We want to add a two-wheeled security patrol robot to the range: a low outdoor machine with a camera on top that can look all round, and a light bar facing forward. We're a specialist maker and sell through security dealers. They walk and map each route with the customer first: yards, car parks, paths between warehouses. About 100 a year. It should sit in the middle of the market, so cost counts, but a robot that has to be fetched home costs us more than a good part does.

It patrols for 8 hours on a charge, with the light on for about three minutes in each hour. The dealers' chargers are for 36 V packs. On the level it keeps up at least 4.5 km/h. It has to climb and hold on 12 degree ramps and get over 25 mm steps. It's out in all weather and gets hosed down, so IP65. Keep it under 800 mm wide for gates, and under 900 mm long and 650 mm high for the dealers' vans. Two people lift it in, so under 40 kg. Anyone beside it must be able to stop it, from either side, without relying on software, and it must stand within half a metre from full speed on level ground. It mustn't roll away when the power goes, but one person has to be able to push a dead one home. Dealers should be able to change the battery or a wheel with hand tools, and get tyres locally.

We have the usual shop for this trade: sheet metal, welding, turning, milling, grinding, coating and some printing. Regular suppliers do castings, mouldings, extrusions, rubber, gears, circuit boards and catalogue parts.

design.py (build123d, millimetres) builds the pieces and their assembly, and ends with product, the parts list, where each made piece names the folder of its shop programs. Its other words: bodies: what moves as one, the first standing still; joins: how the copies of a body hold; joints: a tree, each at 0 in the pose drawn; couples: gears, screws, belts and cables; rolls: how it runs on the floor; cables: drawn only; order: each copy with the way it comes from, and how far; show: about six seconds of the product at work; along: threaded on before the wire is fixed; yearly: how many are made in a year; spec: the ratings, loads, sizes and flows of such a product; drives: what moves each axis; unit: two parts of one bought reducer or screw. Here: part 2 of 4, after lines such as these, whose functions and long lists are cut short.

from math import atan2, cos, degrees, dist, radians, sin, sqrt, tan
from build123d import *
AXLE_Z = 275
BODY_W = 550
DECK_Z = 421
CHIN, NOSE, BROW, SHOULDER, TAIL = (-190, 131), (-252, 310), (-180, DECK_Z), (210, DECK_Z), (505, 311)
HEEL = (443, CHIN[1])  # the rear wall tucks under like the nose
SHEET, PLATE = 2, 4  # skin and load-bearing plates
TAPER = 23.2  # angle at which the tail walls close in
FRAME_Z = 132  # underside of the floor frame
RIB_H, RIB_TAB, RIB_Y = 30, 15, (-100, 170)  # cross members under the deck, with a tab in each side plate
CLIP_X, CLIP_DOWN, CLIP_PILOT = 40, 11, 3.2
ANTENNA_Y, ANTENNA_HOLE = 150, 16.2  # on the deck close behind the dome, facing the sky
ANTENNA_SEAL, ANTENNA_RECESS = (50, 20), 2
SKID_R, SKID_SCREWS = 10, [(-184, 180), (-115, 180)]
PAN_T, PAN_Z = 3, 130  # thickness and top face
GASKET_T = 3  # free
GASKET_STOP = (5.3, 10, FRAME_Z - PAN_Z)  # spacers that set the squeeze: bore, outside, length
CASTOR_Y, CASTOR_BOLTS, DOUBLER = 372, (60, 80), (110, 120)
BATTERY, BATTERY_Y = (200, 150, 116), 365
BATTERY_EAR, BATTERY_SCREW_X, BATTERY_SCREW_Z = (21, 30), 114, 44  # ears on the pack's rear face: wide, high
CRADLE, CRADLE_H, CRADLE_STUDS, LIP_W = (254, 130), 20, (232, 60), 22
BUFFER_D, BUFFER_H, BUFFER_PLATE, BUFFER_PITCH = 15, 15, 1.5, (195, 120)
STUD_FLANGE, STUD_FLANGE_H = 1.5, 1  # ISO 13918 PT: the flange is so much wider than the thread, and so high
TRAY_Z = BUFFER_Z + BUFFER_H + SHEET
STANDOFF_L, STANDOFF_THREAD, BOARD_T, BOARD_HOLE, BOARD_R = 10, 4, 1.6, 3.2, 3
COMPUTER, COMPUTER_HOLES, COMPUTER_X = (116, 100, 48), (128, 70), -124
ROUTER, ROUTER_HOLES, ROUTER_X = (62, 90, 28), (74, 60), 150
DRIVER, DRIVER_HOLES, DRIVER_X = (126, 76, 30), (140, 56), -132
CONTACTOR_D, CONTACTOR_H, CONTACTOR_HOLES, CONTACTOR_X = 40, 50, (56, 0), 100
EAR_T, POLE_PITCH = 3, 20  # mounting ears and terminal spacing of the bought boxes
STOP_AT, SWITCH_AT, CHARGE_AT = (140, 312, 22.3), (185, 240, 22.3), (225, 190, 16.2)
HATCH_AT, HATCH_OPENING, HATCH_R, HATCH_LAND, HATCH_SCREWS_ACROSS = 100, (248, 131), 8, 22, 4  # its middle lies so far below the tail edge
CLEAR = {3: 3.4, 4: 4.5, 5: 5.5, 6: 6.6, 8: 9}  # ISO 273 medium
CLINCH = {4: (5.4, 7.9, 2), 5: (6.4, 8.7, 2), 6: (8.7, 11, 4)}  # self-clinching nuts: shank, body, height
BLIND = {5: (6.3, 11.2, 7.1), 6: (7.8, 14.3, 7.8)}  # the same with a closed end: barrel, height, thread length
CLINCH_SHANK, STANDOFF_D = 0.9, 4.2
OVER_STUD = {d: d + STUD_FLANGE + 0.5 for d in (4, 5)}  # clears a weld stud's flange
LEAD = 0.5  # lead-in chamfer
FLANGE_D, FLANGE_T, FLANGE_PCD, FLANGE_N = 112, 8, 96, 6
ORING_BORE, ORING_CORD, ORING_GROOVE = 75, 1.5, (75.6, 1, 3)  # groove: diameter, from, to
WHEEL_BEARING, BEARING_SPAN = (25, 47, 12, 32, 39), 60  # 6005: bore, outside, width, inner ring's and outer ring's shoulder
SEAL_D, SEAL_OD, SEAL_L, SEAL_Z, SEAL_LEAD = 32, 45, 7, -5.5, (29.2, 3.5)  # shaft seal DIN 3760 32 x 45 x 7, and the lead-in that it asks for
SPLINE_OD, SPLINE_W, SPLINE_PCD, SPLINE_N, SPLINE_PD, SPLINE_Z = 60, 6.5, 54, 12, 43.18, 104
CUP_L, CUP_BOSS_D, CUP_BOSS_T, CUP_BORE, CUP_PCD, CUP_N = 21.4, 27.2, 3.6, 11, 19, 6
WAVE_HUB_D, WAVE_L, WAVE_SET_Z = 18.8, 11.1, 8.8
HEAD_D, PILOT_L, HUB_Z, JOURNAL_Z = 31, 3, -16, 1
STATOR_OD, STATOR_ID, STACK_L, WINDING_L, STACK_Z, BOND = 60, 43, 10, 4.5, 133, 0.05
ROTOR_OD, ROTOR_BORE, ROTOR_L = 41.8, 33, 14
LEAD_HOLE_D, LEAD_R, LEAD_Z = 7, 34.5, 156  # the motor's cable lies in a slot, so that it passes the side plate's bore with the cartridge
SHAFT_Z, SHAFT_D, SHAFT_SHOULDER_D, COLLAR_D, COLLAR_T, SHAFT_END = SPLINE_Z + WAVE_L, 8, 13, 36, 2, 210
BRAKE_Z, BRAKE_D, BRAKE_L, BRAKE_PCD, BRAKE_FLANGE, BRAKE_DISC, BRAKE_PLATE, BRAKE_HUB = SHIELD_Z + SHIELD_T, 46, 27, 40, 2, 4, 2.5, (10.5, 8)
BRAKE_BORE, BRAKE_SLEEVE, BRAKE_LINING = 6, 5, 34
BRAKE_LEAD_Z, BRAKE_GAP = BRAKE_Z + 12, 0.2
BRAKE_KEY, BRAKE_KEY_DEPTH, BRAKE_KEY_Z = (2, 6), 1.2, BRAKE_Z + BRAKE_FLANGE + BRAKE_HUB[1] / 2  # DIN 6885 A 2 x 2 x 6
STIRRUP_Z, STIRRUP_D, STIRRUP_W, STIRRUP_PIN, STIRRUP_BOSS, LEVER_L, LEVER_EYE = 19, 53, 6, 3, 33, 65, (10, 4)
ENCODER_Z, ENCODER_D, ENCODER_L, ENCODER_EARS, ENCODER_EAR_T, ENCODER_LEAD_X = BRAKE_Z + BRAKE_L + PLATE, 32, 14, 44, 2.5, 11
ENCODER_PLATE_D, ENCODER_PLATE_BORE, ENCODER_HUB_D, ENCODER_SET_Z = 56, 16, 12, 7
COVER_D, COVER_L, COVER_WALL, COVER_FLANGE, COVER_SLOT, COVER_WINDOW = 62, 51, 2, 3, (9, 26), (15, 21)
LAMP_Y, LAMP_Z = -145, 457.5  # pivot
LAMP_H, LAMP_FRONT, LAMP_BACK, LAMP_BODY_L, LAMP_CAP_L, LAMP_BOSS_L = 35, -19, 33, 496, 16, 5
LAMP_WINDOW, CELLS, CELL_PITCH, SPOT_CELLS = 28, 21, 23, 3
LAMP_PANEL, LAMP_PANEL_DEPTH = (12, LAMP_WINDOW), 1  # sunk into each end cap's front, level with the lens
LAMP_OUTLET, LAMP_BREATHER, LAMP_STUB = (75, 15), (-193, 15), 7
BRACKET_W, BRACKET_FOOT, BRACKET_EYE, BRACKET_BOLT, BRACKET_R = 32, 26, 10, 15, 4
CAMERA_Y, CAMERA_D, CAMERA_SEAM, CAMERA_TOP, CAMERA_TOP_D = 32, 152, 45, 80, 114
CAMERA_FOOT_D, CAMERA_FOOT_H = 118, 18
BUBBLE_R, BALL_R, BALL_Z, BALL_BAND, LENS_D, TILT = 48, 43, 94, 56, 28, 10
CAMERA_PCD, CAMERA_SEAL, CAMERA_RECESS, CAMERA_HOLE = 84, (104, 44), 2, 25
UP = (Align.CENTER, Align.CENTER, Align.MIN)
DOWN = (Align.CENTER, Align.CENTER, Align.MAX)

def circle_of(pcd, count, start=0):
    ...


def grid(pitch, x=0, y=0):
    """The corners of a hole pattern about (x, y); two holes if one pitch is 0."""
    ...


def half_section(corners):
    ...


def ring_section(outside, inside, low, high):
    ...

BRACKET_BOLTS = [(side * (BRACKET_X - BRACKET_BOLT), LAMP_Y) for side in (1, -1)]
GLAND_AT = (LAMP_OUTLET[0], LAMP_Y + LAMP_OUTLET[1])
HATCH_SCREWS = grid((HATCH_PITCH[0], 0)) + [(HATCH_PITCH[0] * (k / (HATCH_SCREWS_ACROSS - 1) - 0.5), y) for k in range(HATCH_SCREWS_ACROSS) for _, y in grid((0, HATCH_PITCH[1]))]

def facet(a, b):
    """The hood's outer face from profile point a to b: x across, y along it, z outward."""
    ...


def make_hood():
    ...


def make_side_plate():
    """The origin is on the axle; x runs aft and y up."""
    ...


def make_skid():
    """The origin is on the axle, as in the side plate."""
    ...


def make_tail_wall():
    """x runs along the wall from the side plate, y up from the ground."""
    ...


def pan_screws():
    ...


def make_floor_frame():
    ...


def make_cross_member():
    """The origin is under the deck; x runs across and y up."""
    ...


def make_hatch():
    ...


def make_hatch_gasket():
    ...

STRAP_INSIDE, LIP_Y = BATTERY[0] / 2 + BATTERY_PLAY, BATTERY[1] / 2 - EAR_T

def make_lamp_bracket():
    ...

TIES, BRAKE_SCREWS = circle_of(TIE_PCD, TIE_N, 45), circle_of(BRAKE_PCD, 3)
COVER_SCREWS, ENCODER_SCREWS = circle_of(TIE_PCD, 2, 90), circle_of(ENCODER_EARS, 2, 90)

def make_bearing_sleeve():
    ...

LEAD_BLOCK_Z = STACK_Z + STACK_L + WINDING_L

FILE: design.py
# ================================================================ bought: light bar, about its pivot
def lamp_outline(back):
    half = LAMP_H / 2
    with BuildSketch() as outline:
        Polygon((LAMP_FRONT, -half), (5, -half), (back, 5 - half), (back, half - 5), (5, half), (LAMP_FRONT, half), align=None)
        fillet(outline.vertices().group_by(Axis.X)[-1], 4)
        fillet(outline.vertices().group_by(Axis.X)[0], 1.5)
    return outline.sketch


def make_lamp_housing():
    with BuildPart() as housing:
        with BuildSketch(Plane.YZ):
            add(lamp_outline(LAMP_BACK))
            with Locations((2, 0)):
                Rectangle(LAMP_H, LAMP_WINDOW, align=(Align.MAX, Align.CENTER), mode=Mode.SUBTRACT)
            with Locations((LAMP_BACK, 0)):  # cooling fins
                with GridLocations(0, 5.5, 1, 4):
                    SlotOverall(44, 3.2, mode=Mode.SUBTRACT)
            with Locations((7, LAMP_H / 2), (7, -LAMP_H / 2)):
                Circle(1, mode=Mode.SUBTRACT)
        extrude(amount=LAMP_BODY_L / 2, both=True)
        with BuildSketch(Plane.XY.offset(-LAMP_H / 2 - LAMP_STUB)):
            with Locations(LAMP_OUTLET):
                SlotOverall(32, 14)
            with Locations(LAMP_BREATHER):
                Circle(6)
        extrude(amount=LAMP_STUB + 5)
    return housing.part


def make_lamp_end_cap():
    with BuildPart() as cap:
        loft([Plane.YZ * lamp_outline(LAMP_BACK), Plane.YZ.offset(LAMP_CAP_L) * lamp_outline(12)], ruled=True)
        with BuildSketch(Plane.XZ):
            RectangleRounded(2 * LAMP_CAP_L, LAMP_H + 0.4, 5)
        extrude(amount=LAMP_BACK + 1, both=True, mode=Mode.INTERSECT)
        with BuildSketch(Plane.XZ.offset(-LAMP_FRONT)):
            RectangleRounded(2 * LAMP_PANEL[0], LAMP_PANEL[1], 3)
        extrude(amount=-LAMP_PANEL_DEPTH, mode=Mode.SUBTRACT)
        with BuildSketch(Plane.YZ.offset(LAMP_CAP_L)):
            Circle(BRACKET_EYE - 1)
        extrude(amount=LAMP_BOSS_L)
        with BuildSketch(Plane.YZ.offset(LAMP_CAP_L + LAMP_BOSS_L)):
            Circle(6 / 2)
        extrude(amount=-14, mode=Mode.SUBTRACT)
    return cap.part


def make_lamp_led_board():
    with BuildPart() as board:
        Box(LAMP_BODY_L, 2, LAMP_WINDOW, align=(Align.CENTER, Align.MIN, Align.CENTER))
        with BuildSketch(Plane.XZ):
            with GridLocations(CELL_PITCH, 0, CELLS, 1):
                Rectangle(4, 4)
        extrude(amount=2)
    return board.part


def make_lamp_reflector():
    deep = -LAMP_FRONT - 4
    cup = lambda steps: Solid.make_loft([(Plane.XZ.offset(deep * f ** 2) * Rectangle(6 + (CELL_PITCH - 7) * f, 6 + (LAMP_WINDOW - 9) * f)).wire() for f in steps], ruled=True)
    spot, flood = cup((0, 0.6, 1)), cup((0, 0.3, 0.5, 0.7, 0.85, 1))
    with BuildPart() as reflector:
        Box(LAMP_BODY_L, deep, LAMP_WINDOW, align=(Align.CENTER, Align.MAX, Align.CENTER))
        add([Pos((k - CELLS // 2) * CELL_PITCH) * (flood if SPOT_CELLS <= k < CELLS - SPOT_CELLS else spot) for k in range(CELLS)], mode=Mode.SUBTRACT)
    return reflector.part


def make_lamp_lens():
    with BuildPart() as lens:
        with Locations((0, LAMP_FRONT + 1, 0)):
            Box(LAMP_BODY_L, 3, LAMP_WINDOW, align=(Align.CENTER, Align.MIN, Align.CENTER))
            with GridLocations(CELL_PITCH / 3, 0, 3 * CELLS + 1, 1):  # flutes
                Box(0.6, 0.6, LAMP_WINDOW, rotation=(0, 0, 45), mode=Mode.SUBTRACT)
    return lens.part


# ================================================================ bought: dome camera
CAMERA_BOARD_Z, CAMERA_SHELF_Z, PAN_MOTOR, TILT_MOTOR = 14, 42, (35, 19), (25, 8)
COVER_PLUGS = [Rot(0, 0, 20 + 90 * k) * Location((0, -67.5, 64.3), (58, 0, 0)) for k in range(4)]


def make_camera_base():
    with BuildPart() as base:
        revolve(half_section([(34, CAMERA_RECESS), (CAMERA_SEAL[0] + 4, CAMERA_RECESS), (CAMERA_SEAL[0] + 4, 0), (CAMERA_FOOT_D, 0), (CAMERA_FOOT_D, 8),
                              (CAMERA_D, CAMERA_FOOT_H, 2), (CAMERA_D, CAMERA_SEAM, LEAD), (CAMERA_D - 8, CAMERA_SEAM), (CAMERA_D - 8, CAMERA_SHELF_Z),
                              (CAMERA_D - 14, CAMERA_SHELF_Z), (CAMERA_D - 14, CAMERA_FOOT_H + 2), (CAMERA_FOOT_D - 8, 11), (CAMERA_FOOT_D - 8, 6), (34, 6)]), axis=Axis.Z)
        with BuildSketch():  # side entry lug at the front
            with Locations((0, -CAMERA_FOOT_D / 2 - 2)):
                Circle(10)
            Circle(CAMERA_FOOT_D / 2 - 3, mode=Mode.SUBTRACT)
        extrude(amount=8)
        with Locations(*[(x, y, CAMERA_RECESS) for x, y in circle_of(CAMERA_PCD, 3, 90)]):
            Cylinder(5, CAMERA_BOARD_Z - CAMERA_RECESS, align=UP)
            Cylinder(4 / 2, 10, align=UP, mode=Mode.SUBTRACT)
        with Locations(Rot(0, 0, 20) * Location((0, -CAMERA_D / 2, 34), (90, 0, 0))):  # microphone
            Cylinder(1, 8, mode=Mode.SUBTRACT)
    return base.part


def make_camera_cover():
    with BuildPart() as cover:
        with BuildSketch(Plane.XZ):
            with BuildLine():
                low, top = (CAMERA_D / 2, CAMERA_SEAM + LEAD), (CAMERA_TOP_D / 2, CAMERA_TOP)
                ThreePointArc(low, (71.5, 65), top)
                Polyline(top, (BUBBLE_R + 4, CAMERA_TOP), (BUBBLE_R + 0.2, CAMERA_TOP - 1.5), (BUBBLE_R + 0.2, CAMERA_TOP - 5), (top[0] - 3, CAMERA_TOP - 5))
                ThreePointArc((top[0] - 3, CAMERA_TOP - 5), (65.5, 62), (low[0] - 6, CAMERA_SEAM))
                Polyline((low[0] - 6, CAMERA_SEAM), (low[0] - LEAD, CAMERA_SEAM), low)
            make_face()
        revolve(axis=Axis.Z)
        with Locations(*COVER_PLUGS):
            Cylinder(7.5, 10, align=UP, mode=Mode.SUBTRACT)
    return cover.part


def make_camera_cover_screw():
    with BuildPart() as screw:
        Cylinder(7.4, 1, align=UP)
        Cylinder(4, 2.5, align=UP)
        with BuildSketch(Plane.XY.offset(2.5)):
            RegularPolygon(2, 6)
        extrude(amount=-1.5, mode=Mode.SUBTRACT)
    return screw.part


def make_camera_bubble():
    low, inner = CAMERA_TOP - 5 - BALL_Z, BUBBLE_R - 2
    with BuildPart() as bubble:
        with BuildSketch(Plane.XZ):
            with BuildLine():
                CenterArc((0, 0), BUBBLE_R, 0, 90)
                CenterArc((0, 0), inner, 0, 90)
                Line((0, inner), (0, BUBBLE_R))
                Polyline((BUBBLE_R, 0), (BUBBLE_R, low), (BUBBLE_R + 5, low), (BUBBLE_R + 5, low - 2), (inner, low - 2), (inner, 0))
            make_face()
        revolve(axis=Axis.Z)
    return bubble.part


def make_camera_board():
    with BuildPart() as board:
        Cylinder(CAMERA_PCD / 2 + 8, BOARD_T, align=UP)
        with Locations((-6, 0), (6, 0)):  # network and supply sockets
            Box(10, 14, 6, align=DOWN)
        with Locations((30, 0, BOARD_T), (-30, 10, BOARD_T)):
            Box(16, 16, 2, align=UP)
    return board.part


def make_camera_support_ring():
    with BuildPart() as ring:
        Cylinder(CAMERA_D / 2 - 4, CAMERA_SEAM - CAMERA_SHELF_Z, align=UP)
        Hole(4.05)
        with PolarLocations(52, 6):
            Hole(11)
    return ring.part


def can_motor(size):
    with BuildPart() as motor:
        revolve(half_section([(8.1, 0), (size[0], 0, 1), (size[0], size[1], 1), (8.1, size[1])]), axis=Axis.Z)
    return motor.part


def make_camera_turret():
    """The panning platform with its two cheeks; the origin is the ball's centre."""
    floor = CAMERA_SEAM - BALL_Z
    with BuildPart() as turret:
        Sphere(BALL_R)
        Cylinder(BALL_R, -floor - 0.1, align=DOWN)
        with Locations((0, 0, floor + 4)):
            Box(BALL_BAND + 1, 3 * BALL_R, 3 * BALL_R, align=UP, mode=Mode.SUBTRACT)
        with Locations((0, 0, floor + 0.1)):
            Cylinder(4, PAN_MOTOR[1], align=DOWN)
        with BuildSketch(Plane.YZ):
            Circle(TILT_MOTOR[0] / 2)
        extrude(amount=BALL_BAND / 2 + 0.5 + TILT_MOTOR[1], mode=Mode.SUBTRACT)
        with BuildSketch(Plane.YZ):
            Circle(4.05)
        extrude(amount=-BALL_BAND / 2 - TILT_MOTOR[1], mode=Mode.SUBTRACT)
        with Locations((0, 0, floor + 4)):  # way for the tilt motor's lead: through the shaft, across the platform and up a cheek
            Cylinder(2, 2 * PAN_MOTOR[1], align=DOWN, mode=Mode.SUBTRACT)
        with Locations((0, 0, floor + 1)):
            Box(BALL_BAND / 2 + 4.5, 3, -floor - TILT_MOTOR[0] / 2, align=(Align.MIN, Align.CENTER, Align.MIN), mode=Mode.SUBTRACT)
    return turret.part


def make_camera_head():
    with BuildPart() as head:
        Sphere(BALL_R, rotation=(0, 90, 0))
        Box(BALL_BAND, 3 * BALL_R, 3 * BALL_R, mode=Mode.INTERSECT)
        Cylinder(4, BALL_BAND + 2 * TILT_MOTOR[1] - 0.2, rotation=(0, 90, 0))
        with BuildSketch(Plane.XZ):
            Circle(LENS_D / 2 + 1.5)
        extrude(amount=BALL_R - 1)
        for d, deep in ((LENS_D, 4), (LENS_D - 10, 12)):
            with BuildSketch(Plane.XZ.offset(BALL_R)):
                Circle(d / 2)
            extrude(amount=-deep, mode=Mode.SUBTRACT)
    return head.part


def make_camera_lens():
    with BuildPart() as lens:
        with BuildSketch(Plane.XZ.offset(BALL_R - 12)):
            Circle(LENS_D / 2 - 5)
        extrude(amount=10)
        fillet(lens.edges().sort_by(Axis.Y)[0], 4)
    return lens.part


# ================================================================ bought: parts of the drive, to their catalogue sizes
def make_circular_spline():
    with BuildPart() as ring:
        revolve(half_section([(SPLINE_PD + 0.1, 0), (SPLINE_OD, 0, 0.6), (SPLINE_OD, SPLINE_W, 0.6), (SPLINE_PD + 0.1, SPLINE_W)]), axis=Axis.Z)
        with Locations(*circle_of(SPLINE_PCD, SPLINE_N)):
            Hole(3.5 / 2)
    return ring.part


def make_flexspline():
    d, low = SPLINE_PD - 0.3, -CUP_L
    with BuildPart() as cup:
        revolve(half_section([(CUP_BORE, low), (CUP_BOSS_D, low), (CUP_BOSS_D, low + 0.3), (d - 0.5, low + 0.3, 1.8), (d - 0.5, -0.5), (d, 0), (d, SPLINE_W), (d - 1.6, SPLINE_W),
                              (d - 1.6, low + 0.8, 1.5), (CUP_BOSS_D, low + 0.8), (CUP_BOSS_D, low + CUP_BOSS_T), (CUP_BORE, low + CUP_BOSS_T)]), axis=Axis.Z)
        with Locations(*circle_of(CUP_PCD, CUP_N)):
            Hole(3.5 / 2)
    return cup.part


def make_wave_generator():
    top = SPLINE_W - 0.3
    with BuildPart() as plug:
        revolve(half_section([(SHAFT_D, 0), (41, 0), (41, top), (37.8, top), (37.8, 3.2), (33, 3.2), (33, top), (WAVE_HUB_D, top), (WAVE_HUB_D, WAVE_L), (SHAFT_D, WAVE_L)]), axis=Axis.Z)
        with Locations((0, 0, 3.2)):
            with PolarLocations(17.7, 23):
                Sphere(1.5)
        for plane in (Plane.YZ, Plane.XZ):
            with BuildSketch(plane):
                with Locations((0, WAVE_SET_Z)):
                    Circle(3 / 2)
            extrude(amount=WAVE_HUB_D, mode=Mode.SUBTRACT)
    return plug.part


def make_stator():
    with BuildPart() as stack:
        revolve(ring_section(STATOR_OD, STATOR_ID, 0, STACK_L), axis=Axis.Z)
        with PolarLocations(STATOR_ID / 2, 18):
            Box(2.4, 1.2, STACK_L, align=UP, mode=Mode.SUBTRACT)
    return stack.part


def make_windings():
    outer, inner = STATOR_OD - 3.6, STATOR_ID + 2.6
    with BuildPart() as windings:
        for root, tip in ((0, -WINDING_L), (STACK_L, STACK_L + WINDING_L)):
            revolve(half_section([(inner, root), (outer, root), (outer, tip, 1.3), (inner, tip, 1.3)]), axis=Axis.Z)
        with Locations((0, 0, -WINDING_L), (0, 0, STACK_L + WINDING_L)):
            with PolarLocations((outer + inner) / 4, 18):
                Box(8, 0.9, 1.5 * WINDING_L, mode=Mode.SUBTRACT)
    return windings.part


def make_hall_board():
    with BuildPart() as board:
        revolve(ring_section(STATOR_OD - 5, STATOR_ID + 0.8, STACK_L + WINDING_L, STACK_L + WINDING_L + 1.2), axis=Axis.Z)
        Box(STATOR_OD, STATOR_OD, STATOR_OD, align=(Align.MAX, Align.CENTER, Align.CENTER), mode=Mode.SUBTRACT)
        with Locations((LEAD_R + 3, 0, LEAD_BLOCK_Z - STACK_Z)):  # potted block in which the leads are gathered
            Box(14, 6, LEAD_Z - LEAD_BLOCK_Z, align=(Align.MAX, Align.CENTER, Align.MIN))
    return board.part


def make_motor_rotor():
    with BuildPart() as rotor:
        revolve(ring_section(ROTOR_OD, ROTOR_BORE, 0, ROTOR_L), axis=Axis.Z)
        with PolarLocations(ROTOR_OD / 2, 20):
            Box(4.8, 0.5, ROTOR_L, align=UP, mode=Mode.SUBTRACT)
    return rotor.part


def make_brake_body():
    low = BRAKE_FLANGE + BRAKE_DISC + BRAKE_GAP + BRAKE_PLATE
    with BuildPart() as body:
        revolve(ring_section(BRAKE_D, BRAKE_HUB[0] + 1, 0, BRAKE_FLANGE), axis=Axis.Z)
        revolve(half_section([(BRAKE_HUB[0] + 1, low), (BRAKE_D, low), (BRAKE_D, BRAKE_L, LEAD), (BRAKE_HUB[0] + 1, BRAKE_L)]), axis=Axis.Z)
        with Locations(*BRAKE_SCREWS):
            Cylinder(BRAKE_SLEEVE / 2, low, align=UP)
            Hole(3.2 / 2)
        with Locations(*[(0, y, STIRRUP_Z) for _, y in grid((0, BRAKE_D))]):  # pivots of the hand release
            Cylinder(STIRRUP_PIN / 2 + 0.03, 8, rotation=(90, 0, 0), mode=Mode.SUBTRACT)
    return body.part


def make_brake_armature():
    low = BRAKE_FLANGE + BRAKE_DISC + BRAKE_GAP
    with BuildPart() as plate:
        revolve(ring_section(BRAKE_D - 1, BRAKE_HUB[0] + 1, low, low + BRAKE_PLATE), axis=Axis.Z)
        with Locations(*BRAKE_SCREWS):
            Cylinder(BRAKE_SLEEVE / 2 + 0.2, BRAKE_L, align=UP, mode=Mode.SUBTRACT)
    return plate.part


def make_brake_disc():
    with BuildPart() as disc:
        with Locations((0, 0, BRAKE_FLANGE + BRAKE_GAP / 2)):
            Cylinder(BRAKE_LINING / 2, BRAKE_DISC, align=UP)
            Cylinder(BRAKE_HUB[0] / 2, BRAKE_HUB[1], align=UP)
            Cylinder(BRAKE_BORE / 2, BRAKE_HUB[1], align=UP, mode=Mode.SUBTRACT)
            Box(BRAKE_BORE / 2 + 1, BRAKE_KEY[0], BRAKE_HUB[1], align=(Align.MIN, Align.CENTER, Align.MIN), mode=Mode.SUBTRACT)
    return disc.part


def make_release_stirrup():
    """The origin is between its pivots. Tilted inboard it draws the armature off the disc, by two tie rods inside the brake"""
    with BuildPart() as stirrup:
        with BuildSketch():
            Circle(STIRRUP_D / 2)
            with Locations((STIRRUP_W / 2, 0)):
                Rectangle(STIRRUP_D, STIRRUP_D, align=(Align.MIN, Align.CENTER), mode=Mode.SUBTRACT)
            Rectangle(STIRRUP_BOSS, COVER_SLOT[0] - 2, align=(Align.MAX, Align.CENTER))
            Circle(BRAKE_D / 2 + 1, mode=Mode.SUBTRACT)
        extrude(amount=STIRRUP_W / 2, both=True)
        with Locations(*grid((0, BRAKE_D - 1))):
            Cylinder(STIRRUP_PIN / 2, 6, rotation=(90, 0, 0))
        with BuildSketch(Plane.YZ.offset(-STIRRUP_BOSS)):
            Circle(4 / 2)  # M4
        extrude(amount=8, mode=Mode.SUBTRACT)
    return stirrup.part


def make_release_lever():
    """It screws into the stirrup once the drive is in the shell; the origin is the stirrup's."""
    with BuildPart() as lever:
        with BuildSketch(Plane.YZ.offset(-STIRRUP_BOSS)):
            Circle(STIRRUP_W / 2)
        extrude(amount=STIRRUP_BOSS - LEVER_L + LEVER_EYE[0] / 2 - 1)
        with BuildSketch(Plane.YZ.offset(-STIRRUP_BOSS)):
            Circle(4 / 2)  # M4
        extrude(amount=6)
        with Locations((-LEVER_L, 0)):
            Cylinder(LEVER_EYE[0] / 2, LEVER_EYE[1])
            Hole(1)
    return lever.part


def make_encoder_body():
    with BuildPart() as body:
        with BuildSketch():
            SlotCenterToCenter(ENCODER_EARS, 8, rotation=90)
        extrude(amount=ENCODER_EAR_T)
        revolve(half_section([(0, 0), (ENCODER_D, 0), (ENCODER_D, ENCODER_L, 1), (0, ENCODER_L)]), axis=Axis.Z)
        revolve(half_section([(0, 0), (BRAKE_BORE + 2, 0), (BRAKE_BORE + 2, 2), (ENCODER_D - 4, 2), (ENCODER_D - 4, ENCODER_L - 2), (0, ENCODER_L - 2)]), axis=Axis.Z, mode=Mode.SUBTRACT)
        with Locations(*ENCODER_SCREWS):
            Hole(3.2 / 2)
        with BuildSketch(Plane.YZ):  # way in for the hub's set screw
            with Locations((0, ENCODER_SET_Z)):
                Circle(2)
        extrude(amount=ENCODER_D, mode=Mode.SUBTRACT)
    return body.part


def make_encoder_disc():
    with BuildPart() as disc:
        revolve(half_section([(BRAKE_BORE, 2.5), (26, 2.5), (26, 3.1), (ENCODER_HUB_D, 3.1), (ENCODER_HUB_D, 10), (BRAKE_BORE, 10)]), axis=Axis.Z)
        with BuildSketch(Plane.YZ):
            with Locations((0, ENCODER_SET_Z)):
                Circle(3 / 2)  # M3
        extrude(amount=ENCODER_HUB_D, mode=Mode.SUBTRACT)
    return disc.part


def make_shaft_seal():
    d = SEAL_D
    with BuildPart() as seal:
        revolve(half_section([(d + 3, 0), (SEAL_OD, 0, LEAD), (SEAL_OD, SEAL_L, LEAD), (SEAL_OD - 4, SEAL_L), (SEAL_OD - 4, 2), (d + 4.2, 2), (d + 4.2, 4), (d + 5.6, 4.6),
                              (d + 4.2, 6.6), (d + 3.2, 6.6), (d, 5), (d + 2.8, 2), (d, 0.7), (d, 0.3)]), axis=Axis.Z)
    return seal.part


def circlip(groove, thick, wide, lug, gap):
    """A bore's retaining ring as it sits in its groove; wide and lug are negative, since it stands inward."""
    r = groove / 2
    with BuildPart() as ring:
        with BuildSketch():
            Circle(r)
            with Locations((0, 0.2 * wide)):
                Circle(r + 0.8 * wide, mode=Mode.SUBTRACT)
            eyes = [Rot(0, 0, side * degrees((gap + abs(lug)) / 2 / (r + lug / 2))) * Pos(0, -r - 0.55 * lug) for side in (1, -1)]
            with Locations(*eyes):
                Circle(0.45 * abs(lug))
                Circle(0.2 * abs(lug), mode=Mode.SUBTRACT)
            Rectangle(gap, groove, align=(Align.CENTER, Align.MAX), mode=Mode.SUBTRACT)
        extrude(amount=thick)
    return ring.part


def inner_ring(bearing):
    with BuildPart() as ring:
        revolve(ring_section(bearing[3], bearing[0], 0, bearing[2]), axis=Axis.Z)
    return ring.part


def outer_ring(bearing):
    _, outside, wide, inner, land = bearing
    with BuildPart() as ring:
        revolve(half_section([(land, 0), (outside, 0), (outside, wide), (land, wide), (land, wide - 0.3), (inner + 0.2, wide - 0.3), (inner + 0.2, 0.3), (land, 0.3)]), axis=Axis.Z)
    return ring.part


def make_oring():
    with BuildPart() as ring:
        Torus((ORING_BORE + ORING_CORD) / 2, ORING_CORD / 2)
    return ring.part


def parallel_key(size):
    with BuildPart() as key:
        with BuildSketch():
            SlotOverall(size[1], size[0])
        extrude(amount=size[0])
        chamfer(key.faces().filter_by(Plane.XY).edges(), 0.1 + size[0] / 30)
    return key.part


# ================================================================ bought: castor and its sealed bolts
CASTOR_D = 100  # wheel diameter
CASTOR_W = 32  # tread width
CASTOR_H = 128  # total height, floor to plate top
CASTOR_PL = 100  # plate length
CASTOR_PW = 85  # plate width
CASTOR_PT = 3  # plate thickness
CASTOR_HX = 80  # bolt holes apart, along the plate's length
CASTOR_HY = 60  # bolt holes apart, along its width
CASTOR_HOLE = 9  # bolt hole
CASTOR_OFF = 38  # axle behind the swivel axis
CASTOR_HUB = 44  # hub length, between the fork's legs
CASTOR_AXLE = 10  # axle bolt
CASTOR_T = 2.5  # fork sheet thickness
CASTOR_RACE = 64  # diameter of the swivel bearing
CASTOR_RH = 10  # height of the swivel bearing


def make_castor_plate():
    with BuildPart() as plate:
        with Locations((0, 0, -CASTOR_PT / 2)):
            Box(CASTOR_PL, CASTOR_PW, CASTOR_PT)
        fillet(plate.edges().filter_by(Axis.Z), 2.5 * CASTOR_PT)
        with GridLocations(CASTOR_HX, CASTOR_HY, 2, 2):
            Hole(CASTOR_HOLE / 2)
        with Locations((0, 0, -CASTOR_PT)):  # upper ball race
            Cone(0.36 * CASTOR_RACE, 0.46 * CASTOR_RACE, 0.45 * CASTOR_RH, rotation=(180, 0, 0), align=(Align.CENTER, Align.CENTER, Align.MIN))
        floor = CASTOR_PT + CASTOR_RH + CASTOR_T
        with Locations((0, 0, -floor / 2 - 0.2)):  # king pin, riveted under the fork
            Cylinder(CASTOR_AXLE / 2 + 1, floor + 0.4 - CASTOR_PT)
        with Locations((0, 0, -floor - 0.2)):
            Cone(0.8 * CASTOR_AXLE + 1, 0.6 * CASTOR_AXLE, 0.3 * CASTOR_AXLE, rotation=(180, 0, 0), align=(Align.CENTER, Align.CENTER, Align.MIN))
        Cylinder(0.8 * CASTOR_AXLE, CASTOR_PT, mode=Mode.SUBTRACT)  # the pin's head lies sunk in the plate
    return plate.part


def make_castor_fork():
    top, axle = -CASTOR_PT - CASTOR_RH, CASTOR_D / 2 - CASTOR_H
    with BuildPart() as fork:
        with BuildSketch(Plane.YZ):  # bent sheet: a crown and two legs
            with Locations((0, top - CASTOR_H)):
                RectangleRounded(CASTOR_HUB + 2 * CASTOR_T, 2 * CASTOR_H, 2.5 * CASTOR_T)
                RectangleRounded(CASTOR_HUB, 2 * CASTOR_H - 2 * CASTOR_T, 1.5 * CASTOR_T, mode=Mode.SUBTRACT)
        extrude(amount=2 * CASTOR_D, both=True)
        with BuildSketch(Plane.XZ):  # outline from the side
            with Locations((-CASTOR_OFF, axle)):
                Circle(1.3 * CASTOR_AXLE)
            with Locations((0, top - CASTOR_RH / 2)):
                Rectangle(CASTOR_RACE, CASTOR_RH)
            make_hull()
        extrude(amount=CASTOR_D, both=True, mode=Mode.INTERSECT)
        with Locations((0, 0, top)):  # lower ball race
            Cone(CASTOR_RACE / 2, 0.46 * CASTOR_RACE, 0.5 * CASTOR_RH, align=(Align.CENTER, Align.CENTER, Align.MIN))
        with Locations((0, 0, top)):
            Cylinder(CASTOR_AXLE / 2 + 1.1, 3 * CASTOR_RH, mode=Mode.SUBTRACT)
        with Locations(Location((-CASTOR_OFF, 0, axle), (90, 0, 0))):
            Cylinder(CASTOR_AXLE / 2, CASTOR_HUB + 2 * CASTOR_T + 1.6 * CASTOR_AXLE)
        for side in (-1, 1):  # bolt head and nut
            with BuildSketch(Plane((-CASTOR_OFF, side * (CASTOR_HUB / 2 + CASTOR_T), axle), (1, 0, 0), (0, side, 0))):
                RegularPolygon(0.8 * CASTOR_AXLE, 6, major_radius=False)
            extrude(amount=0.65 * CASTOR_AXLE)
    return fork.part


def make_castor_wheel():
    with BuildPart() as wheel:
        with Locations(Location((-CASTOR_OFF, 0, CASTOR_D / 2 - CASTOR_H), (90, 0, 0))):
            Cylinder(CASTOR_D / 2, CASTOR_W)
        fillet(wheel.edges().filter_by(GeomType.CIRCLE), 0.16 * CASTOR_W)
        for side in (-1, 1):
            with Locations(Location((-CASTOR_OFF, side * CASTOR_W / 2, CASTOR_D / 2 - CASTOR_H), (90, 0, 0))):
                Cylinder(0.38 * CASTOR_D, 0.06 * CASTOR_W, mode=Mode.SUBTRACT)  # the rim lies in from the tread
                Cylinder(0.33 * CASTOR_D, 0.6 * CASTOR_W, mode=Mode.SUBTRACT)
        with Locations(Location((-CASTOR_OFF, 0, CASTOR_D / 2 - CASTOR_H), (90, 0, 0))):
            Cylinder(0.9 * CASTOR_AXLE + 2, CASTOR_HUB - 0.4)
            Cylinder(CASTOR_AXLE / 2 + 0.1, 2 * CASTOR_HUB, mode=Mode.SUBTRACT)
    return wheel.part


FLANGE_BOLT_D, FLANGE_BOLT_L, FLANGE_BOLT_S, FLANGE_BOLT_K, FLANGE_BOLT_DC, FLANGE_BOLT_EDGE = 8, 25, 13, 8.1, 18, 1.2  # DIN 6921
BONDED_SEAL_ID, BONDED_SEAL_WEB, BONDED_SEAL_OD, BONDED_SEAL_T, BONDED_SEAL_LIP = 8.7, 10.6, 14, 1, 0.15


def make_flange_bolt():
    with BuildPart() as bolt:
        revolve(half_section([(0, -FLANGE_BOLT_L), (FLANGE_BOLT_D, -FLANGE_BOLT_L, 0.9), (FLANGE_BOLT_D, 0), (FLANGE_BOLT_DC, 0), (FLANGE_BOLT_DC, FLANGE_BOLT_EDGE),
                              (FLANGE_BOLT_S - 1, 2 * FLANGE_BOLT_EDGE), (0, 2 * FLANGE_BOLT_EDGE)]), axis=Axis.Z)
        with BuildSketch():
            RegularPolygon(FLANGE_BOLT_S / 2, 6, major_radius=False)
        extrude(amount=FLANGE_BOLT_K)
    return bolt.part


def make_bonded_seal_lip():
    bore, web, thick, lip = BONDED_SEAL_ID, BONDED_SEAL_WEB, BONDED_SEAL_T, BONDED_SEAL_LIP
    half = [(bore, 0.3 * thick), (bore + (web - bore) / 4, -lip), ((bore + web) / 2, -lip), (web, 0)]
    with BuildPart() as ring:
        revolve(half_section(half + [(d, thick - z) for d, z in half[::-1]]), axis=Axis.Z)
    return ring.part


# ================================================================ bought: electrical units
PLUG = (12, 10, 10)  # a keyed socket with its plug: wide, high, standing out
BATTERY_PLUGS, BATTERY_FUSE_X, BATTERY_PLUG_Z = {"plus": 70, "minus": -70, "charge": 35}, -20, 100  # along the rear face, over the grip
FUSE, FUSE_THREAD, FUSE_CAP_D = (10.3, 38), (16, 8), 20  # IEC 60269 cartridge 10 x 38
FUSE_SEAT = Location((BATTERY_FUSE_X, BATTERY[1] / 2, BATTERY_PLUG_Z), (-90, 0, 0))
COMPUTER_PLUGS = {"supply": 40, "serial": 22, "network": 4}  # along the rear face
ROUTER_PLUGS = {"supply": -21, "camera": -7, "network": 7}  # along the front face
ROUTER_AERIALS = (-12, 12)
DRIVER_PLUGS = {"right motor": (-40, -28), "right encoder": (-18, -28), "left encoder": (18, -28), "left motor": (40, -28),
                "logic": (-44, 28), "minus": (-10, 28), "plus": (14, 28), "can": (48, 28)}
PLUG_Z = 16


def unit_box(size, holes, hole, fins=0):
    """A closed electronics case on a base plate with mounting ears."""
    with BuildPart() as case:
        with BuildSketch():
            RectangleRounded(max(size[0], holes[0] + 13), max(size[1], holes[1] + 13), 3)
            with Locations(*grid(holes)):
                Circle(hole / 2, mode=Mode.SUBTRACT)
        extrude(amount=EAR_T)
        with BuildSketch():
            RectangleRounded(*size[:2], 3)
        extrude(amount=size[2])
        if fins:
            with Locations((0, 0, size[2])):
                with GridLocations(7, 0, fins, 1):
                    Box(4.5, size[1], 10, align=DOWN, mode=Mode.SUBTRACT)
    return case.part


def make_battery():
    """A slide-in pack: ears, grip, plugs and the main fuse are all on its rear face."""
    rear = BATTERY[1] / 2
    with BuildPart() as pack:
        Box(*BATTERY, align=UP)
        chamfer(pack.faces().sort_by(Axis.Y)[0].edges(), 5)  # leads it in under the pads
        with BuildSketch(Plane.XZ.offset(-rear)):
            with Locations((0, BATTERY_SCREW_Z)):
                RectangleRounded(BATTERY[0] + 2 * BATTERY_EAR[0], BATTERY_EAR[1], 4)
            with Locations(*grid((2 * BATTERY_SCREW_X, 0), 0, BATTERY_SCREW_Z)):
                Circle(CLEAR[6] / 2, mode=Mode.SUBTRACT)
        extrude(amount=EAR_T)
        with BuildSketch(Plane.XY.offset(BATTERY_SCREW_Z)):  # grip
            with Locations((0, rear)):
                RectangleRounded(110, 46, 10)
                RectangleRounded(98, 36, 5, mode=Mode.SUBTRACT)
        extrude(amount=5, both=True)
        with Locations(*[(x, rear, BATTERY_PLUG_Z) for x in BATTERY_PLUGS.values()]):
            Box(16, 2 * PLUG[2], PLUG[0])
        with Locations(FUSE_SEAT):
            add(make_battery_fuse(), mode=Mode.SUBTRACT)
    return pack.part


def make_battery_fuse():
    """The cartridge in its screw cap; z = 0 is the pack's face."""
    with BuildPart() as fuse:
        revolve(half_section([(0, -FUSE[1]), (FUSE[0], -FUSE[1]), (FUSE[0], -FUSE_THREAD[1]), (FUSE_THREAD[0], -FUSE_THREAD[1]), (FUSE_THREAD[0], 0),
                              (FUSE_CAP_D, 0), (FUSE_CAP_D, PLUG[2], 1), (0, PLUG[2])]), axis=Axis.Z)
    return fuse.part


def make_computer():
    with BuildPart() as computer:
        add(unit_box(COMPUTER, COMPUTER_HOLES, CLEAR[4], fins=15))
        with Locations(*[(x, COMPUTER[1] / 2, PLUG_Z) for x in COMPUTER_PLUGS.values()]):
            Box(PLUG[0], 2 * PLUG[2], PLUG[1])
    return computer.part


def make_router():
    with BuildPart() as router:
        add(unit_box(ROUTER, ROUTER_HOLES, CLEAR[4]))
        with Locations(*[(x, -ROUTER[1] / 2, PLUG_Z) for x in ROUTER_PLUGS.values()]):
            Box(PLUG[0], 2 * PLUG[2], PLUG[1])
        with Locations(*[(x, ROUTER[1] / 2, PLUG_Z) for x in ROUTER_AERIALS]):
            Cylinder(4, 2 * PLUG[2], rotation=(90, 0, 0))
    return router.part


def make_motor_driver():
    with BuildPart() as driver:
        add(unit_box(DRIVER, DRIVER_HOLES, OVER_STUD[4]))
        with Locations((0, 0, DRIVER[2])):
            with GridLocations(7, 0, 16, 1):
                Box(2.5, 30, 8, align=UP)
            with Locations(*DRIVER_PLUGS.values()):
                Box(18, PLUG[0], PLUG[2], align=UP)
    return driver.part


def make_contactor():
    with BuildPart() as contactor:
        with BuildSketch():
            SlotCenterToCenter(CONTACTOR_HOLES[0], 14)
            with Locations(*grid(CONTACTOR_HOLES)):
                Circle(OVER_STUD[4] / 2, mode=Mode.SUBTRACT)
        extrude(amount=EAR_T)
        revolve(half_section([(0, 0), (CONTACTOR_D, 0), (CONTACTOR_D, CONTACTOR_H, 2), (0, CONTACTOR_H)]), axis=Axis.Z)
        with Locations(*[(x, y, CONTACTOR_H) for x, y in grid((POLE_PITCH, 0))]):
            Cylinder(6.5, PLUG[2], align=UP)
        with Locations((0, -CONTACTOR_D / 2, PLUG_Z)):
            Box(PLUG[0], PLUG[2], PLUG[1])
    return contactor.part


def panel_part(front, thread, behind, bore=0):
    """A round part that goes into a panel from outside: its outline above the panel, then the threaded neck."""
    with BuildPart() as part:
        revolve(half_section([(bore, -behind), (thread, -behind, LEAD), (thread, 0), *front]), axis=Axis.Z)
    return part.part


def make_antenna():
    recess = ANTENNA_SEAL[0] + 2
    with BuildPart() as antenna:
        add(panel_part([(56, 0), (56, 6), (48, 16, 3), (0, 16)], 16, 12))
        revolve(ring_section(recess, 16, 0, ANTENNA_RECESS), axis=Axis.Z, mode=Mode.SUBTRACT)  # for its gasket
    return antenna.part


def panel_nut(thread, flats, high):
    with BuildPart() as nut:
        with BuildSketch():
            RegularPolygon(flats / 2, 6, major_radius=False)
            Circle(thread / 2, mode=Mode.SUBTRACT)
        extrude(amount=high)
    return nut.part


STOP_D = 22  # threaded body in the hole
STOP_COLLAR = 29.5  # collar diameter
STOP_COLLAR_H = 11  # collar height
STOP_HEAD = 40  # mushroom head diameter
STOP_HEAD_H = 19  # head height
STOP_RISE = 39  # head's top above the panel, without a key
STOP_TRAVEL = 5  # travel to the latch
STOP_KEY_D = 0  # lock barrel in the head, 0 for twist release
STOP_PANEL = 2  # panel thickness that it is drawn for
STOP_MAX_PANEL = 5  # thickest panel
STOP_NUT = 29  # fixing ring diameter
STOP_NUT_H = 6  # fixing ring height
STOP_DEEP = 47  # depth behind the panel's front, without solder tabs
STOP_BLOCK_W = 10  # width of one contact block
STOP_BLOCK_L = 38  # length of the contact blocks
STOP_BLOCKS = 2  # contact blocks side by side
STOP_SCREW = 5.5  # head of a terminal screw, turned from behind (0: solder tabs)
STOP_TERM_W = 0  # solder tab's width (0: screw terminals)
STOP_TERM_T = 0  # solder tab's thickness
STOP_TERM_L = 0  # solder tab's length


def make_stop_body():
    with BuildPart() as body:
        Cylinder(STOP_COLLAR / 2, STOP_COLLAR_H, align=(Align.CENTER, Align.CENTER, Align.MIN))
        fillet(body.edges().group_by(Axis.Z)[-1], 1.2)
        Cylinder(STOP_D / 2, STOP_MAX_PANEL + STOP_NUT_H + 2, rotation=(180, 0, 0), align=(Align.CENTER, Align.CENTER, Align.MIN))
        with Locations((0, 0, STOP_COLLAR_H)):
            Cylinder(0.41 * STOP_D + 0.15, 2 * STOP_TRAVEL + 2, mode=Mode.SUBTRACT)  # the head's stem slides here
    return body.part


def make_stop_head():
    with BuildPart() as head:
        with Locations((0, 0, STOP_RISE - STOP_HEAD_H / 2)):
            Cylinder(STOP_HEAD / 2, STOP_HEAD_H)
        fillet(head.edges().group_by(Axis.Z)[-1], 0.5 * STOP_HEAD_H)
        fillet(head.edges().group_by(Axis.Z)[0], 1.5)
        with Locations((0, 0, STOP_COLLAR_H - 0.8)):
            Cylinder(0.41 * STOP_D, STOP_RISE - STOP_COLLAR_H - 2, align=(Align.CENTER, Align.CENTER, Align.MIN))
        if STOP_KEY_D:
            with Locations((0, 0, STOP_RISE - 1)):
                Cylinder(STOP_KEY_D / 2, 5, align=(Align.CENTER, Align.CENTER, Align.MIN))
            with Locations((0, 0, STOP_RISE + 4)):
                Box(2, 0.55 * STOP_KEY_D, 6, mode=Mode.SUBTRACT)  # keyway
        else:
            with BuildSketch(Plane.XY.offset(STOP_RISE)):  # arrows that show the way to turn
                for a in (0, 120, 240):
                    SlotArc(CenterArc((0, 0), 0.19 * STOP_HEAD, a, 60), 0.035 * STOP_HEAD)
                    with Locations(Location((0.19 * STOP_HEAD * cos(radians(a)), 0.19 * STOP_HEAD * sin(radians(a)), 0), (0, 0, a + 30))):
                        RegularPolygon(0.07 * STOP_HEAD, 3)
            extrude(amount=-0.7, mode=Mode.SUBTRACT)
    return head.part


def make_stop_nut():
    with BuildPart() as nut:
        with Locations((0, 0, -STOP_PANEL - STOP_NUT_H / 2)):
            Cylinder(STOP_NUT / 2, STOP_NUT_H)
            with PolarLocations(STOP_NUT / 2, 12):
                Cylinder(0.05 * STOP_NUT, STOP_NUT_H, mode=Mode.SUBTRACT)
            Cylinder(STOP_D / 2, STOP_NUT_H, mode=Mode.SUBTRACT)
    return nut.part


def make_stop_contacts():
    top = -STOP_MAX_PANEL - STOP_NUT_H - 2
    with BuildPart() as contacts:
        with Locations((0, 0, top - 3)):
            Box(STOP_COLLAR, STOP_COLLAR, 6)  # coupling on the body's end
        fillet(contacts.edges().filter_by(Axis.Z), 2)
        with Locations((0, 0, (top - 6 - STOP_DEEP) / 2)):
            with GridLocations(STOP_BLOCK_W, 0, STOP_BLOCKS, 1):
                Box(STOP_BLOCK_W - 0.3, STOP_BLOCK_L, STOP_DEEP + top - 6)
        if STOP_SCREW:
            with GridLocations(STOP_BLOCK_W, STOP_BLOCK_L, STOP_BLOCKS, 2):
                with Locations((0, 0, 8 - STOP_DEEP)):
                    Box(4.5, 12, 4.5, mode=Mode.SUBTRACT)  # the wire goes in at the block's end
            with GridLocations(STOP_BLOCK_W, STOP_BLOCK_L - 10, STOP_BLOCKS, 2):
                with Locations((0, 0, -STOP_DEEP)):
                    Cylinder(STOP_SCREW / 2 + 0.5, 6, mode=Mode.SUBTRACT)
                with Locations((0, 0, 2.2 - STOP_DEEP)):
                    Cylinder(STOP_SCREW / 2, 2.4)  # terminal screw, sunk
                with Locations((0, 0, 1 - STOP_DEEP)):
                    Box(STOP_SCREW, 1, 1.6, mode=Mode.SUBTRACT)
        else:
            with Locations((0, 0, -STOP_DEEP - STOP_TERM_L / 2)):
                with GridLocations(STOP_BLOCK_W, STOP_BLOCK_L - 1.6 * STOP_TERM_W, STOP_BLOCKS, 2):
                    Box(STOP_TERM_W, STOP_TERM_T, STOP_TERM_L)
    return contacts.part


SWITCH_BEZEL = 30  # bezel diameter
SWITCH_RIM = 9  # bezel height above the panel
SWITCH_FACE = 19  # diameter of the turning part in the bezel
SWITCH_TALL = 42  # highest point above the panel
SWITCH_DRAWN = 45
SWITCH_PANEL = 2  # panel thickness that the nut is drawn for
SWITCH_BLOCKS = 1  # contact blocks, side by side

SWITCH_DEPTH = 45  # depth behind the panel's front, without wires


def make_switch_head():
    with BuildPart() as head:
        with Locations((0, 0, SWITCH_RIM / 2)):
            Cylinder(SWITCH_BEZEL / 2, SWITCH_RIM)
        chamfer(head.edges().group_by(Axis.Z)[-1], 1.5)
        with Locations((0, 0, -8)):
            Cylinder(11, 16)  # M22 barrel through the panel
        with Locations((0, 11.5, -0.4 * SWITCH_PANEL)):
            Box(3, 2.4, 0.8 * SWITCH_PANEL)  # lug that sits in the hole's notch
        with Locations((0, 0, SWITCH_RIM / 2 + 1)):
            Cylinder(SWITCH_FACE / 2 + 0.15, SWITCH_RIM - 2, mode=Mode.SUBTRACT)  # pocket for the turning part
        with Locations((0, 0, -9)):
            Cylinder(8, 14, mode=Mode.SUBTRACT)
    return head.part


def make_switch_nut():
    with BuildPart() as nut:
        with Locations((0, 0, -SWITCH_PANEL - 2.5)):
            Cylinder(14.3, 5)
            Cylinder(11, 5, mode=Mode.SUBTRACT)
            with PolarLocations(14.6, 12):
                Cylinder(1.2, 5, mode=Mode.SUBTRACT)  # grips for the ring spanner
    return nut.part


def make_switch_lock():
    with BuildPart() as lock:
        with Locations((0, 0, SWITCH_RIM / 2 + 1.75)):
            Cylinder(SWITCH_FACE / 2, SWITCH_RIM - 0.5)
        chamfer(lock.edges().group_by(Axis.Z)[-1], 0.6)
        with Locations((0, 0, (SWITCH_RIM + SWITCH_TALL) / 2 - 6)):
            Box(2, 8, SWITCH_TALL - SWITCH_RIM - 12)  # the key's blade
        with BuildSketch(Plane.YZ):
            with Locations((0, SWITCH_TALL - 10)):
                RectangleRounded(24, 20, 7)
            with Locations((0, SWITCH_TALL - 5)):
                Circle(2.5, mode=Mode.SUBTRACT)  # for a key ring
        extrude(amount=1, both=True)
    return lock.part.rotate(Axis.Z, SWITCH_DRAWN)


def make_switch_contacts():
    deep = SWITCH_DEPTH - 20
    with BuildPart() as block:
        with Locations((0, 0, -16)):
            Box(30, 34, 8)  # carrier, clamped on the barrel
        with Locations((0, 0, -14)):
            Cylinder(11.05, 4, mode=Mode.SUBTRACT)
        with Locations((0, 0, -20 - deep / 2)):
            with GridLocations(20, 1, SWITCH_BLOCKS, 1):
                Box(9.8, 40, deep)
        with Locations((0, 0, -SWITCH_DEPTH)):
            with GridLocations(20, 30, SWITCH_BLOCKS, 2):
                Cylinder(3.3, 8, mode=Mode.SUBTRACT)
        with Locations((0, 0, -SWITCH_DEPTH + 3)):
            with GridLocations(20, 30, SWITCH_BLOCKS, 2):
                Cylinder(2.9, 2)  # terminal screws
                with Locations((0, 0, -1)):
                    Box(5, 0.8, 1.2, mode=Mode.SUBTRACT)
        with Locations((0, 0, -SWITCH_DEPTH + 8)):
            with GridLocations(20, 40, SWITCH_BLOCKS, 2):
                Box(5, 8, 4, mode=Mode.SUBTRACT)  # wire entries
    return block.part


RELEASE_DEPTH, RELEASE_STEM, RELEASE_TRAVEL = 45, 8, 14


def make_release_head():
    """The panel end of the brake release's cable; a quarter turn of the knob locks it"""
    with BuildPart() as head:
        revolve(half_section([(0, -RELEASE_DEPTH), (9, -RELEASE_DEPTH), (9, 9 - RELEASE_DEPTH), (16, 9 - RELEASE_DEPTH), (16, -16), (22, -16, LEAD), (22, 0), (SWITCH_BEZEL, 0),
                              (SWITCH_BEZEL, SWITCH_RIM, 1.5), (RELEASE_STEM + 0.1, SWITCH_RIM), (RELEASE_STEM + 0.1, -30), (0, -30)]), axis=Axis.Z)
        with Locations((0, 11.5, -0.4 * SHEET)):
            Box(3, 2.4, 0.8 * SHEET)  # lug that sits in the hole's notch
    return head.part


def make_release_knob():
    with BuildPart() as knob:
        revolve(half_section([(0, -29), (RELEASE_STEM, -29), (RELEASE_STEM, SWITCH_RIM), (14, SWITCH_RIM), (14, 24), (32, 27), (32, 34, 2), (0, 34)]), axis=Axis.Z)
    return knob.part


def make_grommet():
    with BuildPart() as grommet:
        revolve(half_section([(19, 2, LEAD), (31, 2, 0.8), (31, 0), (CAMERA_HOLE, 0), (CAMERA_HOLE, -SHEET), (28.5, -SHEET), (CAMERA_HOLE - 1, -SHEET - 4), (19, -SHEET - 4, LEAD)]), axis=Axis.Z)
    return grommet.part


CLIP_D, CLIP_T, CLIP_REACH = 8, 1.2, 12


def make_cable_clip():
    """A P-clip about its screw; the cable runs along y."""
    with BuildPart() as clip:
        with BuildSketch(Plane.XZ):
            with Locations((-CLIP_REACH, 0)):
                Rectangle(CLIP_REACH + 5, 2 * CLIP_T, align=Align.MIN)
            with Locations((-CLIP_REACH, CLIP_D / 2 + CLIP_T)):
                Circle(CLIP_D / 2 + CLIP_T)
                Circle(CLIP_D / 2, mode=Mode.SUBTRACT)
        extrude(amount=5, both=True)
        Hole(4.4 / 2)
    return clip.part


def buffer_bush(high):
    return [(0, 4), (4, 4), (4, 0), (BUFFER_D - 0.6, 0), (BUFFER_D - 0.6, BUFFER_PLATE), (6.2, BUFFER_PLATE), (6.2, high), (0, high)]


def make_buffer_plate():
    with BuildPart() as plate:
        revolve(half_section(buffer_bush(5)), axis=Axis.Z)
    return plate.part


def make_buffer_rubber():
    half = [(0, 5), (6.2, 5), (6.2, BUFFER_PLATE), (BUFFER_D, BUFFER_PLATE)]
    with BuildPart() as rubber:
        revolve(half_section(half + [(d, BUFFER_H - z) for d, z in half[::-1]]), axis=Axis.Z)
    return rubber.part


# ================================================================ bought: fasteners
WASHERS = {3: (3.7, 11, 0.8), 5: (5.3, 10, 1), 8: (8.4, 16, 1.6), 16: (17, 30, 3)}
NUT_FLATS = {12: 15, 16: 19}  # thin nuts of the panel parts
LOCK_NUTS = {4: (7, 3.2, 5), 5: (8, 4.7, 6.2), 8: (13, 6.8, 9.2), 16: (24, 14.8, 19.6)}
DOME_NUTS = {6: (10, 4.8, 7.2, 12)}  # across flats, hexagon, thread, overall


def screw(d, length, head, socket):
    """head: its outline above the bearing face; socket: across the flats."""
    high = max(corner[1] for corner in head)
    with BuildPart() as part:
        revolve(half_section([(0, -length), (d, -length, 0.12 * d), (d, 0), *head, (0, high)]), axis=Axis.Z)
        with BuildSketch(Plane.XY.offset(high)):
            RegularPolygon(socket / 2, 6, major_radius=False)
        extrude(amount=-0.55 * high, mode=Mode.SUBTRACT)
    return part.part


def cap_screw(d, length):
    across, socket = {3: (5.5, 2.5), 4: (7, 3)}[d]
    return screw(d, length, [(across, 0), (across, d, 0.1 * d)], socket)


def button_screw(d, length):
    across, socket = {3: (5.7, 2), 4: (7.6, 2.5), 5: (9.5, 3), 6: (10.5, 4)}[d]
    high = 0.55 * d
    with BuildPart() as part:
        add(screw(d, length, [(across, 0), (across, high)], socket))
        with BuildSketch(Plane.XZ):
            with BuildLine():
                ThreePointArc((across / 2, 0.15 * high), (0.39 * across, 0.66 * high), (0.24 * across, high))
                Polyline((0.24 * across, high), (0.24 * across, d), (across, d), (across, 0.15 * high), (across / 2, 0.15 * high))
            make_face()
        revolve(axis=Axis.Z, mode=Mode.SUBTRACT)
    return part.part


def pan_screw(d, length, across, high):
    return screw(d, length, [(across, 0), (across, 0.45 * high), (0.6 * across, high)], 0.6 * d)


def set_screw(d, length):
    with BuildPart() as part:
        revolve(half_section([(0, -length), (d, -length, 0.12 * d), (d, 0), (0, 0)]), axis=Axis.Z)
        with BuildSketch():
            RegularPolygon(d / 4, 6, major_radius=False)
        extrude(amount=-2, mode=Mode.SUBTRACT)
    return part.part


def lock_nut(d):
    flats, high, top = LOCK_NUTS[d]
    with BuildPart() as nut:
        add(panel_nut(d, flats, high))
        revolve(half_section([(d, high), (0.94 * flats, high), (0.94 * flats, top, 0.07 * flats), (d, top)]), axis=Axis.Z)
    return nut.part


def plain_ring(bore, outside, thick):
    with BuildPart() as ring:
        revolve(ring_section(outside, bore, 0, thick), axis=Axis.Z)
    return ring.part


def clinch_nut(d):
    shank, body, high = CLINCH[d]
    with BuildPart() as nut:
        revolve(half_section([(d, -CLINCH_SHANK), (shank, -CLINCH_SHANK), (shank, 0), (body, 0), (body, high), (d, high)]), axis=Axis.Z)
    return nut.part


def blind_nut(d):
    (shank, body, collar), (barrel, high, _) = CLINCH[d], BLIND[d]
    with BuildPart() as nut:
        revolve(half_section([(d, -CLINCH_SHANK), (shank, -CLINCH_SHANK), (shank, 0), (body, 0), (body, collar), (barrel, collar), (barrel, high, LEAD), (0, high),
                              (0, high - 2), (d, high - 2)]), axis=Axis.Z)
    return nut.part


def dome_nut(d):
    flats, high, deep, top = DOME_NUTS[d]
    with BuildPart() as nut:
        add(panel_nut(d, flats, high))
        Cylinder(0.475 * flats, top - 0.475 * flats, align=UP)
        with Locations((0, 0, top - 0.475 * flats)):
            Sphere(0.475 * flats, arc_size1=0, align=UP)
        Cylinder(d / 2, deep, align=UP, mode=Mode.SUBTRACT)
    return nut.part


def clinch_stud(d, length):
    with BuildPart() as stud:
        revolve(half_section([(0, 0), (d, 0), (d, length, 0.1 * d), (0, length)]), axis=Axis.Z)
    return stud.part


def make_blind_standoff():
    with BuildPart() as standoff:
        revolve(half_section([(0, 0), (STANDOFF_D, 0), (STANDOFF_D, STANDOFF_L), (3, STANDOFF_L), (3, STANDOFF_L - STANDOFF_THREAD), (0, STANDOFF_L - STANDOFF_THREAD)]), axis=Axis.Z)
    return standoff.part


def weld_stud(d, length):
    with BuildPart() as stud:
        revolve(half_section([(0, 0), (d + STUD_FLANGE, 0), (d + STUD_FLANGE, STUD_FLANGE_H), (d, STUD_FLANGE_H), (d, length, 0.12 * d), (0, length)]), axis=Axis.Z)
    return stud.part


def make_socket_cap():
    """It screws into the charge socket; z = 0 is the socket's face."""
    with BuildPart() as cap:
        revolve(half_section([(9, -7), (12, -7, LEAD), (12, 0), (18, 0), (18, 7, 1), (0, 7), (0, 1), (9, 1)]), axis=Axis.Z)
        with Locations((0, 0, 1.5)):
            with PolarLocations(9.3, 12):
                Cylinder(1, 6, align=UP, mode=Mode.SUBTRACT)
    return cap.part


# ================================================================ where things stand
SIDES, SIDE_NAMES = (1, -1), ("left", "right")  # the robot's left is +x
FLIP = Rot(180, 0, 0)
DRIVES = [Plane((side * BODY_W / 2, 0, AXLE_Z), x_dir=(0, 0, -1), z_dir=(-side, 0, 0)).location for side in SIDES]
WHEELS = [drive * Pos(0, 0, HUB_Z) * FLIP for drive in DRIVES]
SIDE_PLATES = [Plane((x, 0, AXLE_Z), x_dir=(0, 1, 0), z_dir=(1, 0, 0)).location for x in (BODY_W / 2 - PLATE, -BODY_W / 2)]
SKIDS = [plate * Pos(0, 0, side * PLATE) for plate, side in zip(SIDE_PLATES, SIDES)]
SKID_SEATS = [Plane((side * BODY_W / 2, y, z), x_dir=(0, 1, 0), z_dir=(side, 0, 0)).location for side in SIDES for y, z in SKID_SCREWS]  # z points outward
WALL_PLANES = [Plane((side * BODY_W / 2, SHOULDER[0], 0), x_dir=(-side * sin(radians(TAPER)), cos(radians(TAPER)), 0), z_dir=(cos(radians(TAPER)), side * sin(radians(TAPER)), 0)) for side in SIDES]
TAIL_WALLS = [WALL_PLANES[0].offset(-SHEET).location, WALL_PLANES[1].location]
STOPS, (SWITCH, RELEASE), (CHARGE, VENT) = ([wall.location * Pos(*at[:2]) * Rot(0, 90 - 90 * side, 0) for wall, side in zip(WALL_PLANES, SIDES)] for at in (STOP_AT, SWITCH_AT, CHARGE_AT))
ANTENNA, HATCH = Pos(0, ANTENNA_Y, DECK_Z), facet(TAIL, HEEL).location * Pos(0, HATCH_AT)
PIVOTS = [drive * Pos(0, 0, BRAKE_Z + STIRRUP_Z) for drive in DRIVES]
BEHIND = Pos(0, 0, -SHEET) * FLIP  # a nut on the back of the skin
CAMERA, CASTOR, LAMP = Pos(0, CAMERA_Y, DECK_Z), Location((0, CASTOR_Y, CASTOR_H), (0, 0, -90)), Pos(0, LAMP_Y, LAMP_Z)
BALL = CAMERA * Pos(0, 0, BALL_Z)
GLAND = Pos(*GLAND_AT, DECK_Z - SHEET) * FLIP
CLIPS = [Plane((x, y + way * PLATE / 2, DECK_Z - SHEET - CLIP_DOWN), x_dir=(0, 0, 1), z_dir=(0, way, 0)).location for x, y, way in ((CLIP_X, RIB_Y[0], 1), (-CLIP_X, RIB_Y[0], 1), (CLIP_X, RIB_Y[1], -1))]
PAN_UNDER, CRADLE_Z = PAN_Z - PAN_T, FRAME_Z + PLATE
PACK = Pos(0, BATTERY_Y, CRADLE_Z + CRADLE_H)
LIPS = PACK * Location((0, LIP_Y, BATTERY_SCREW_Z), (-90, 0, 0))  # z points aft
LIP_NUTS = grid((2 * BATTERY_SCREW_X, 0))
POWER_Z, CONTROL_Z = TRAY_Z - SHEET + STANDOFF_L, PAN_UNDER + STANDOFF_L
ALONG_X = Plane.YZ.location * Rot(0, 0, 90)  # lays a key in a keyway that opens to +x


def places(points, z, turn=Location()):
    return [Pos(x, y, z) * turn for x, y in points]


def on_each(frames, part, z=0, points=((0, 0),), turn=Location()):
    """Copies of a piece in each of the frames; of two sides, the left one's first."""
    return [frame * place * part for frame in frames for place in places(points, z, turn)]


def copies_at(part, points, z, turn=Location()):
    return [place * part for place in places(points, z, turn)]


if __name__ == "__main__":
    side_plate, tail_wall, cross_member, bracket, end_cap = make_side_plate(), make_tail_wall(), make_cross_member(), make_lamp_bracket(), make_lamp_end_cap()
    cover_screw, clip, buffer_plate = make_camera_cover_screw(), make_cable_clip(), make_buffer_plate()
    nut_m16, nut_m12 = (panel_nut(d, NUT_FLATS[d], 2.8) for d in (16, 12))
    lamp_bolt, clip_screw, board_screw, grub = button_screw(6, 12), pan_screw(3.9, 9.5, 7.4, 3.2), pan_screw(3, 5, 5.6, 2.4), set_screw(3, 5)
    assembly = Compound(children=[
        Location() * make_hood(),  # Hood-1
        *[place * side_plate for place in SIDE_PLATES],  # Side plate
        *[place * tail_wall for place in TAIL_WALLS],  # Tail wall
        *copies_at(cross_member, [(0, y + PLATE / 2) for y in RIB_Y], DECK_Z - SHEET, Rot(90, 0, 0)),  # Cross member
        Pos(0, 0, FRAME_Z) * make_floor_frame(),  # Floor frame-1
        *copies_at(blind_nut(5), pan_screws(), FRAME_Z + PLATE),  # Frame nut
        *on_each(DRIVES, blind_nut(6), PLATE, circle_of(FLANGE_PCD, FLANGE_N)),  # Side nut
        *copies_at(blind_nut(6), BRACKET_BOLTS, DECK_Z - SHEET, FLIP),  # Deck nut
        *on_each([HATCH], blind_nut(5), -SHEET, HATCH_SCREWS, FLIP),  # Hatch nut
        *on_each([HATCH], make_hatch_gasket(), GASKET_STOP[2] - GASKET_T),  # Hatch gasket
        *on_each([HATCH], plain_ring(*GASKET_STOP), 0, HATCH_SCREWS),  # Hatch spacer
        *on_each([HATCH], make_hatch(), GASKET_STOP[2]),  # Hatch
        *on_each([HATCH], button_screw(5, 12), GASKET_STOP[2] + PAN_T, HATCH_SCREWS),  # Hatch screw
        *on_each(SKID_SEATS, blind_nut(6), -PLATE, turn=FLIP),  # Skid nut
        *on_each(SKIDS, make_skid()),  # Skid
        *on_each(SKID_SEATS, button_screw(6, 14), PLATE),  # Skid screw

        *on_each(DRIVES, make_bearing_sleeve()),  # Bearing sleeve
        *on_each(DRIVES, make_oring(), (ORING_GROOVE[1] + ORING_GROOVE[2]) / 2),  # Sleeve O-ring
        *on_each(DRIVES, button_screw(6, 18), -FLANGE_T, circle_of(FLANGE_PCD, FLANGE_N), FLIP),  # Flange screw
        *on_each(DRIVES, make_shaft_seal(), SEAL_Z - SEAL_L),  # Shaft seal
        *on_each(DRIVES, outer_ring(WHEEL_BEARING)),  # Outer bearing outer ring
        *on_each(DRIVES, inner_ring(WHEEL_BEARING)),  # Outer bearing inner ring
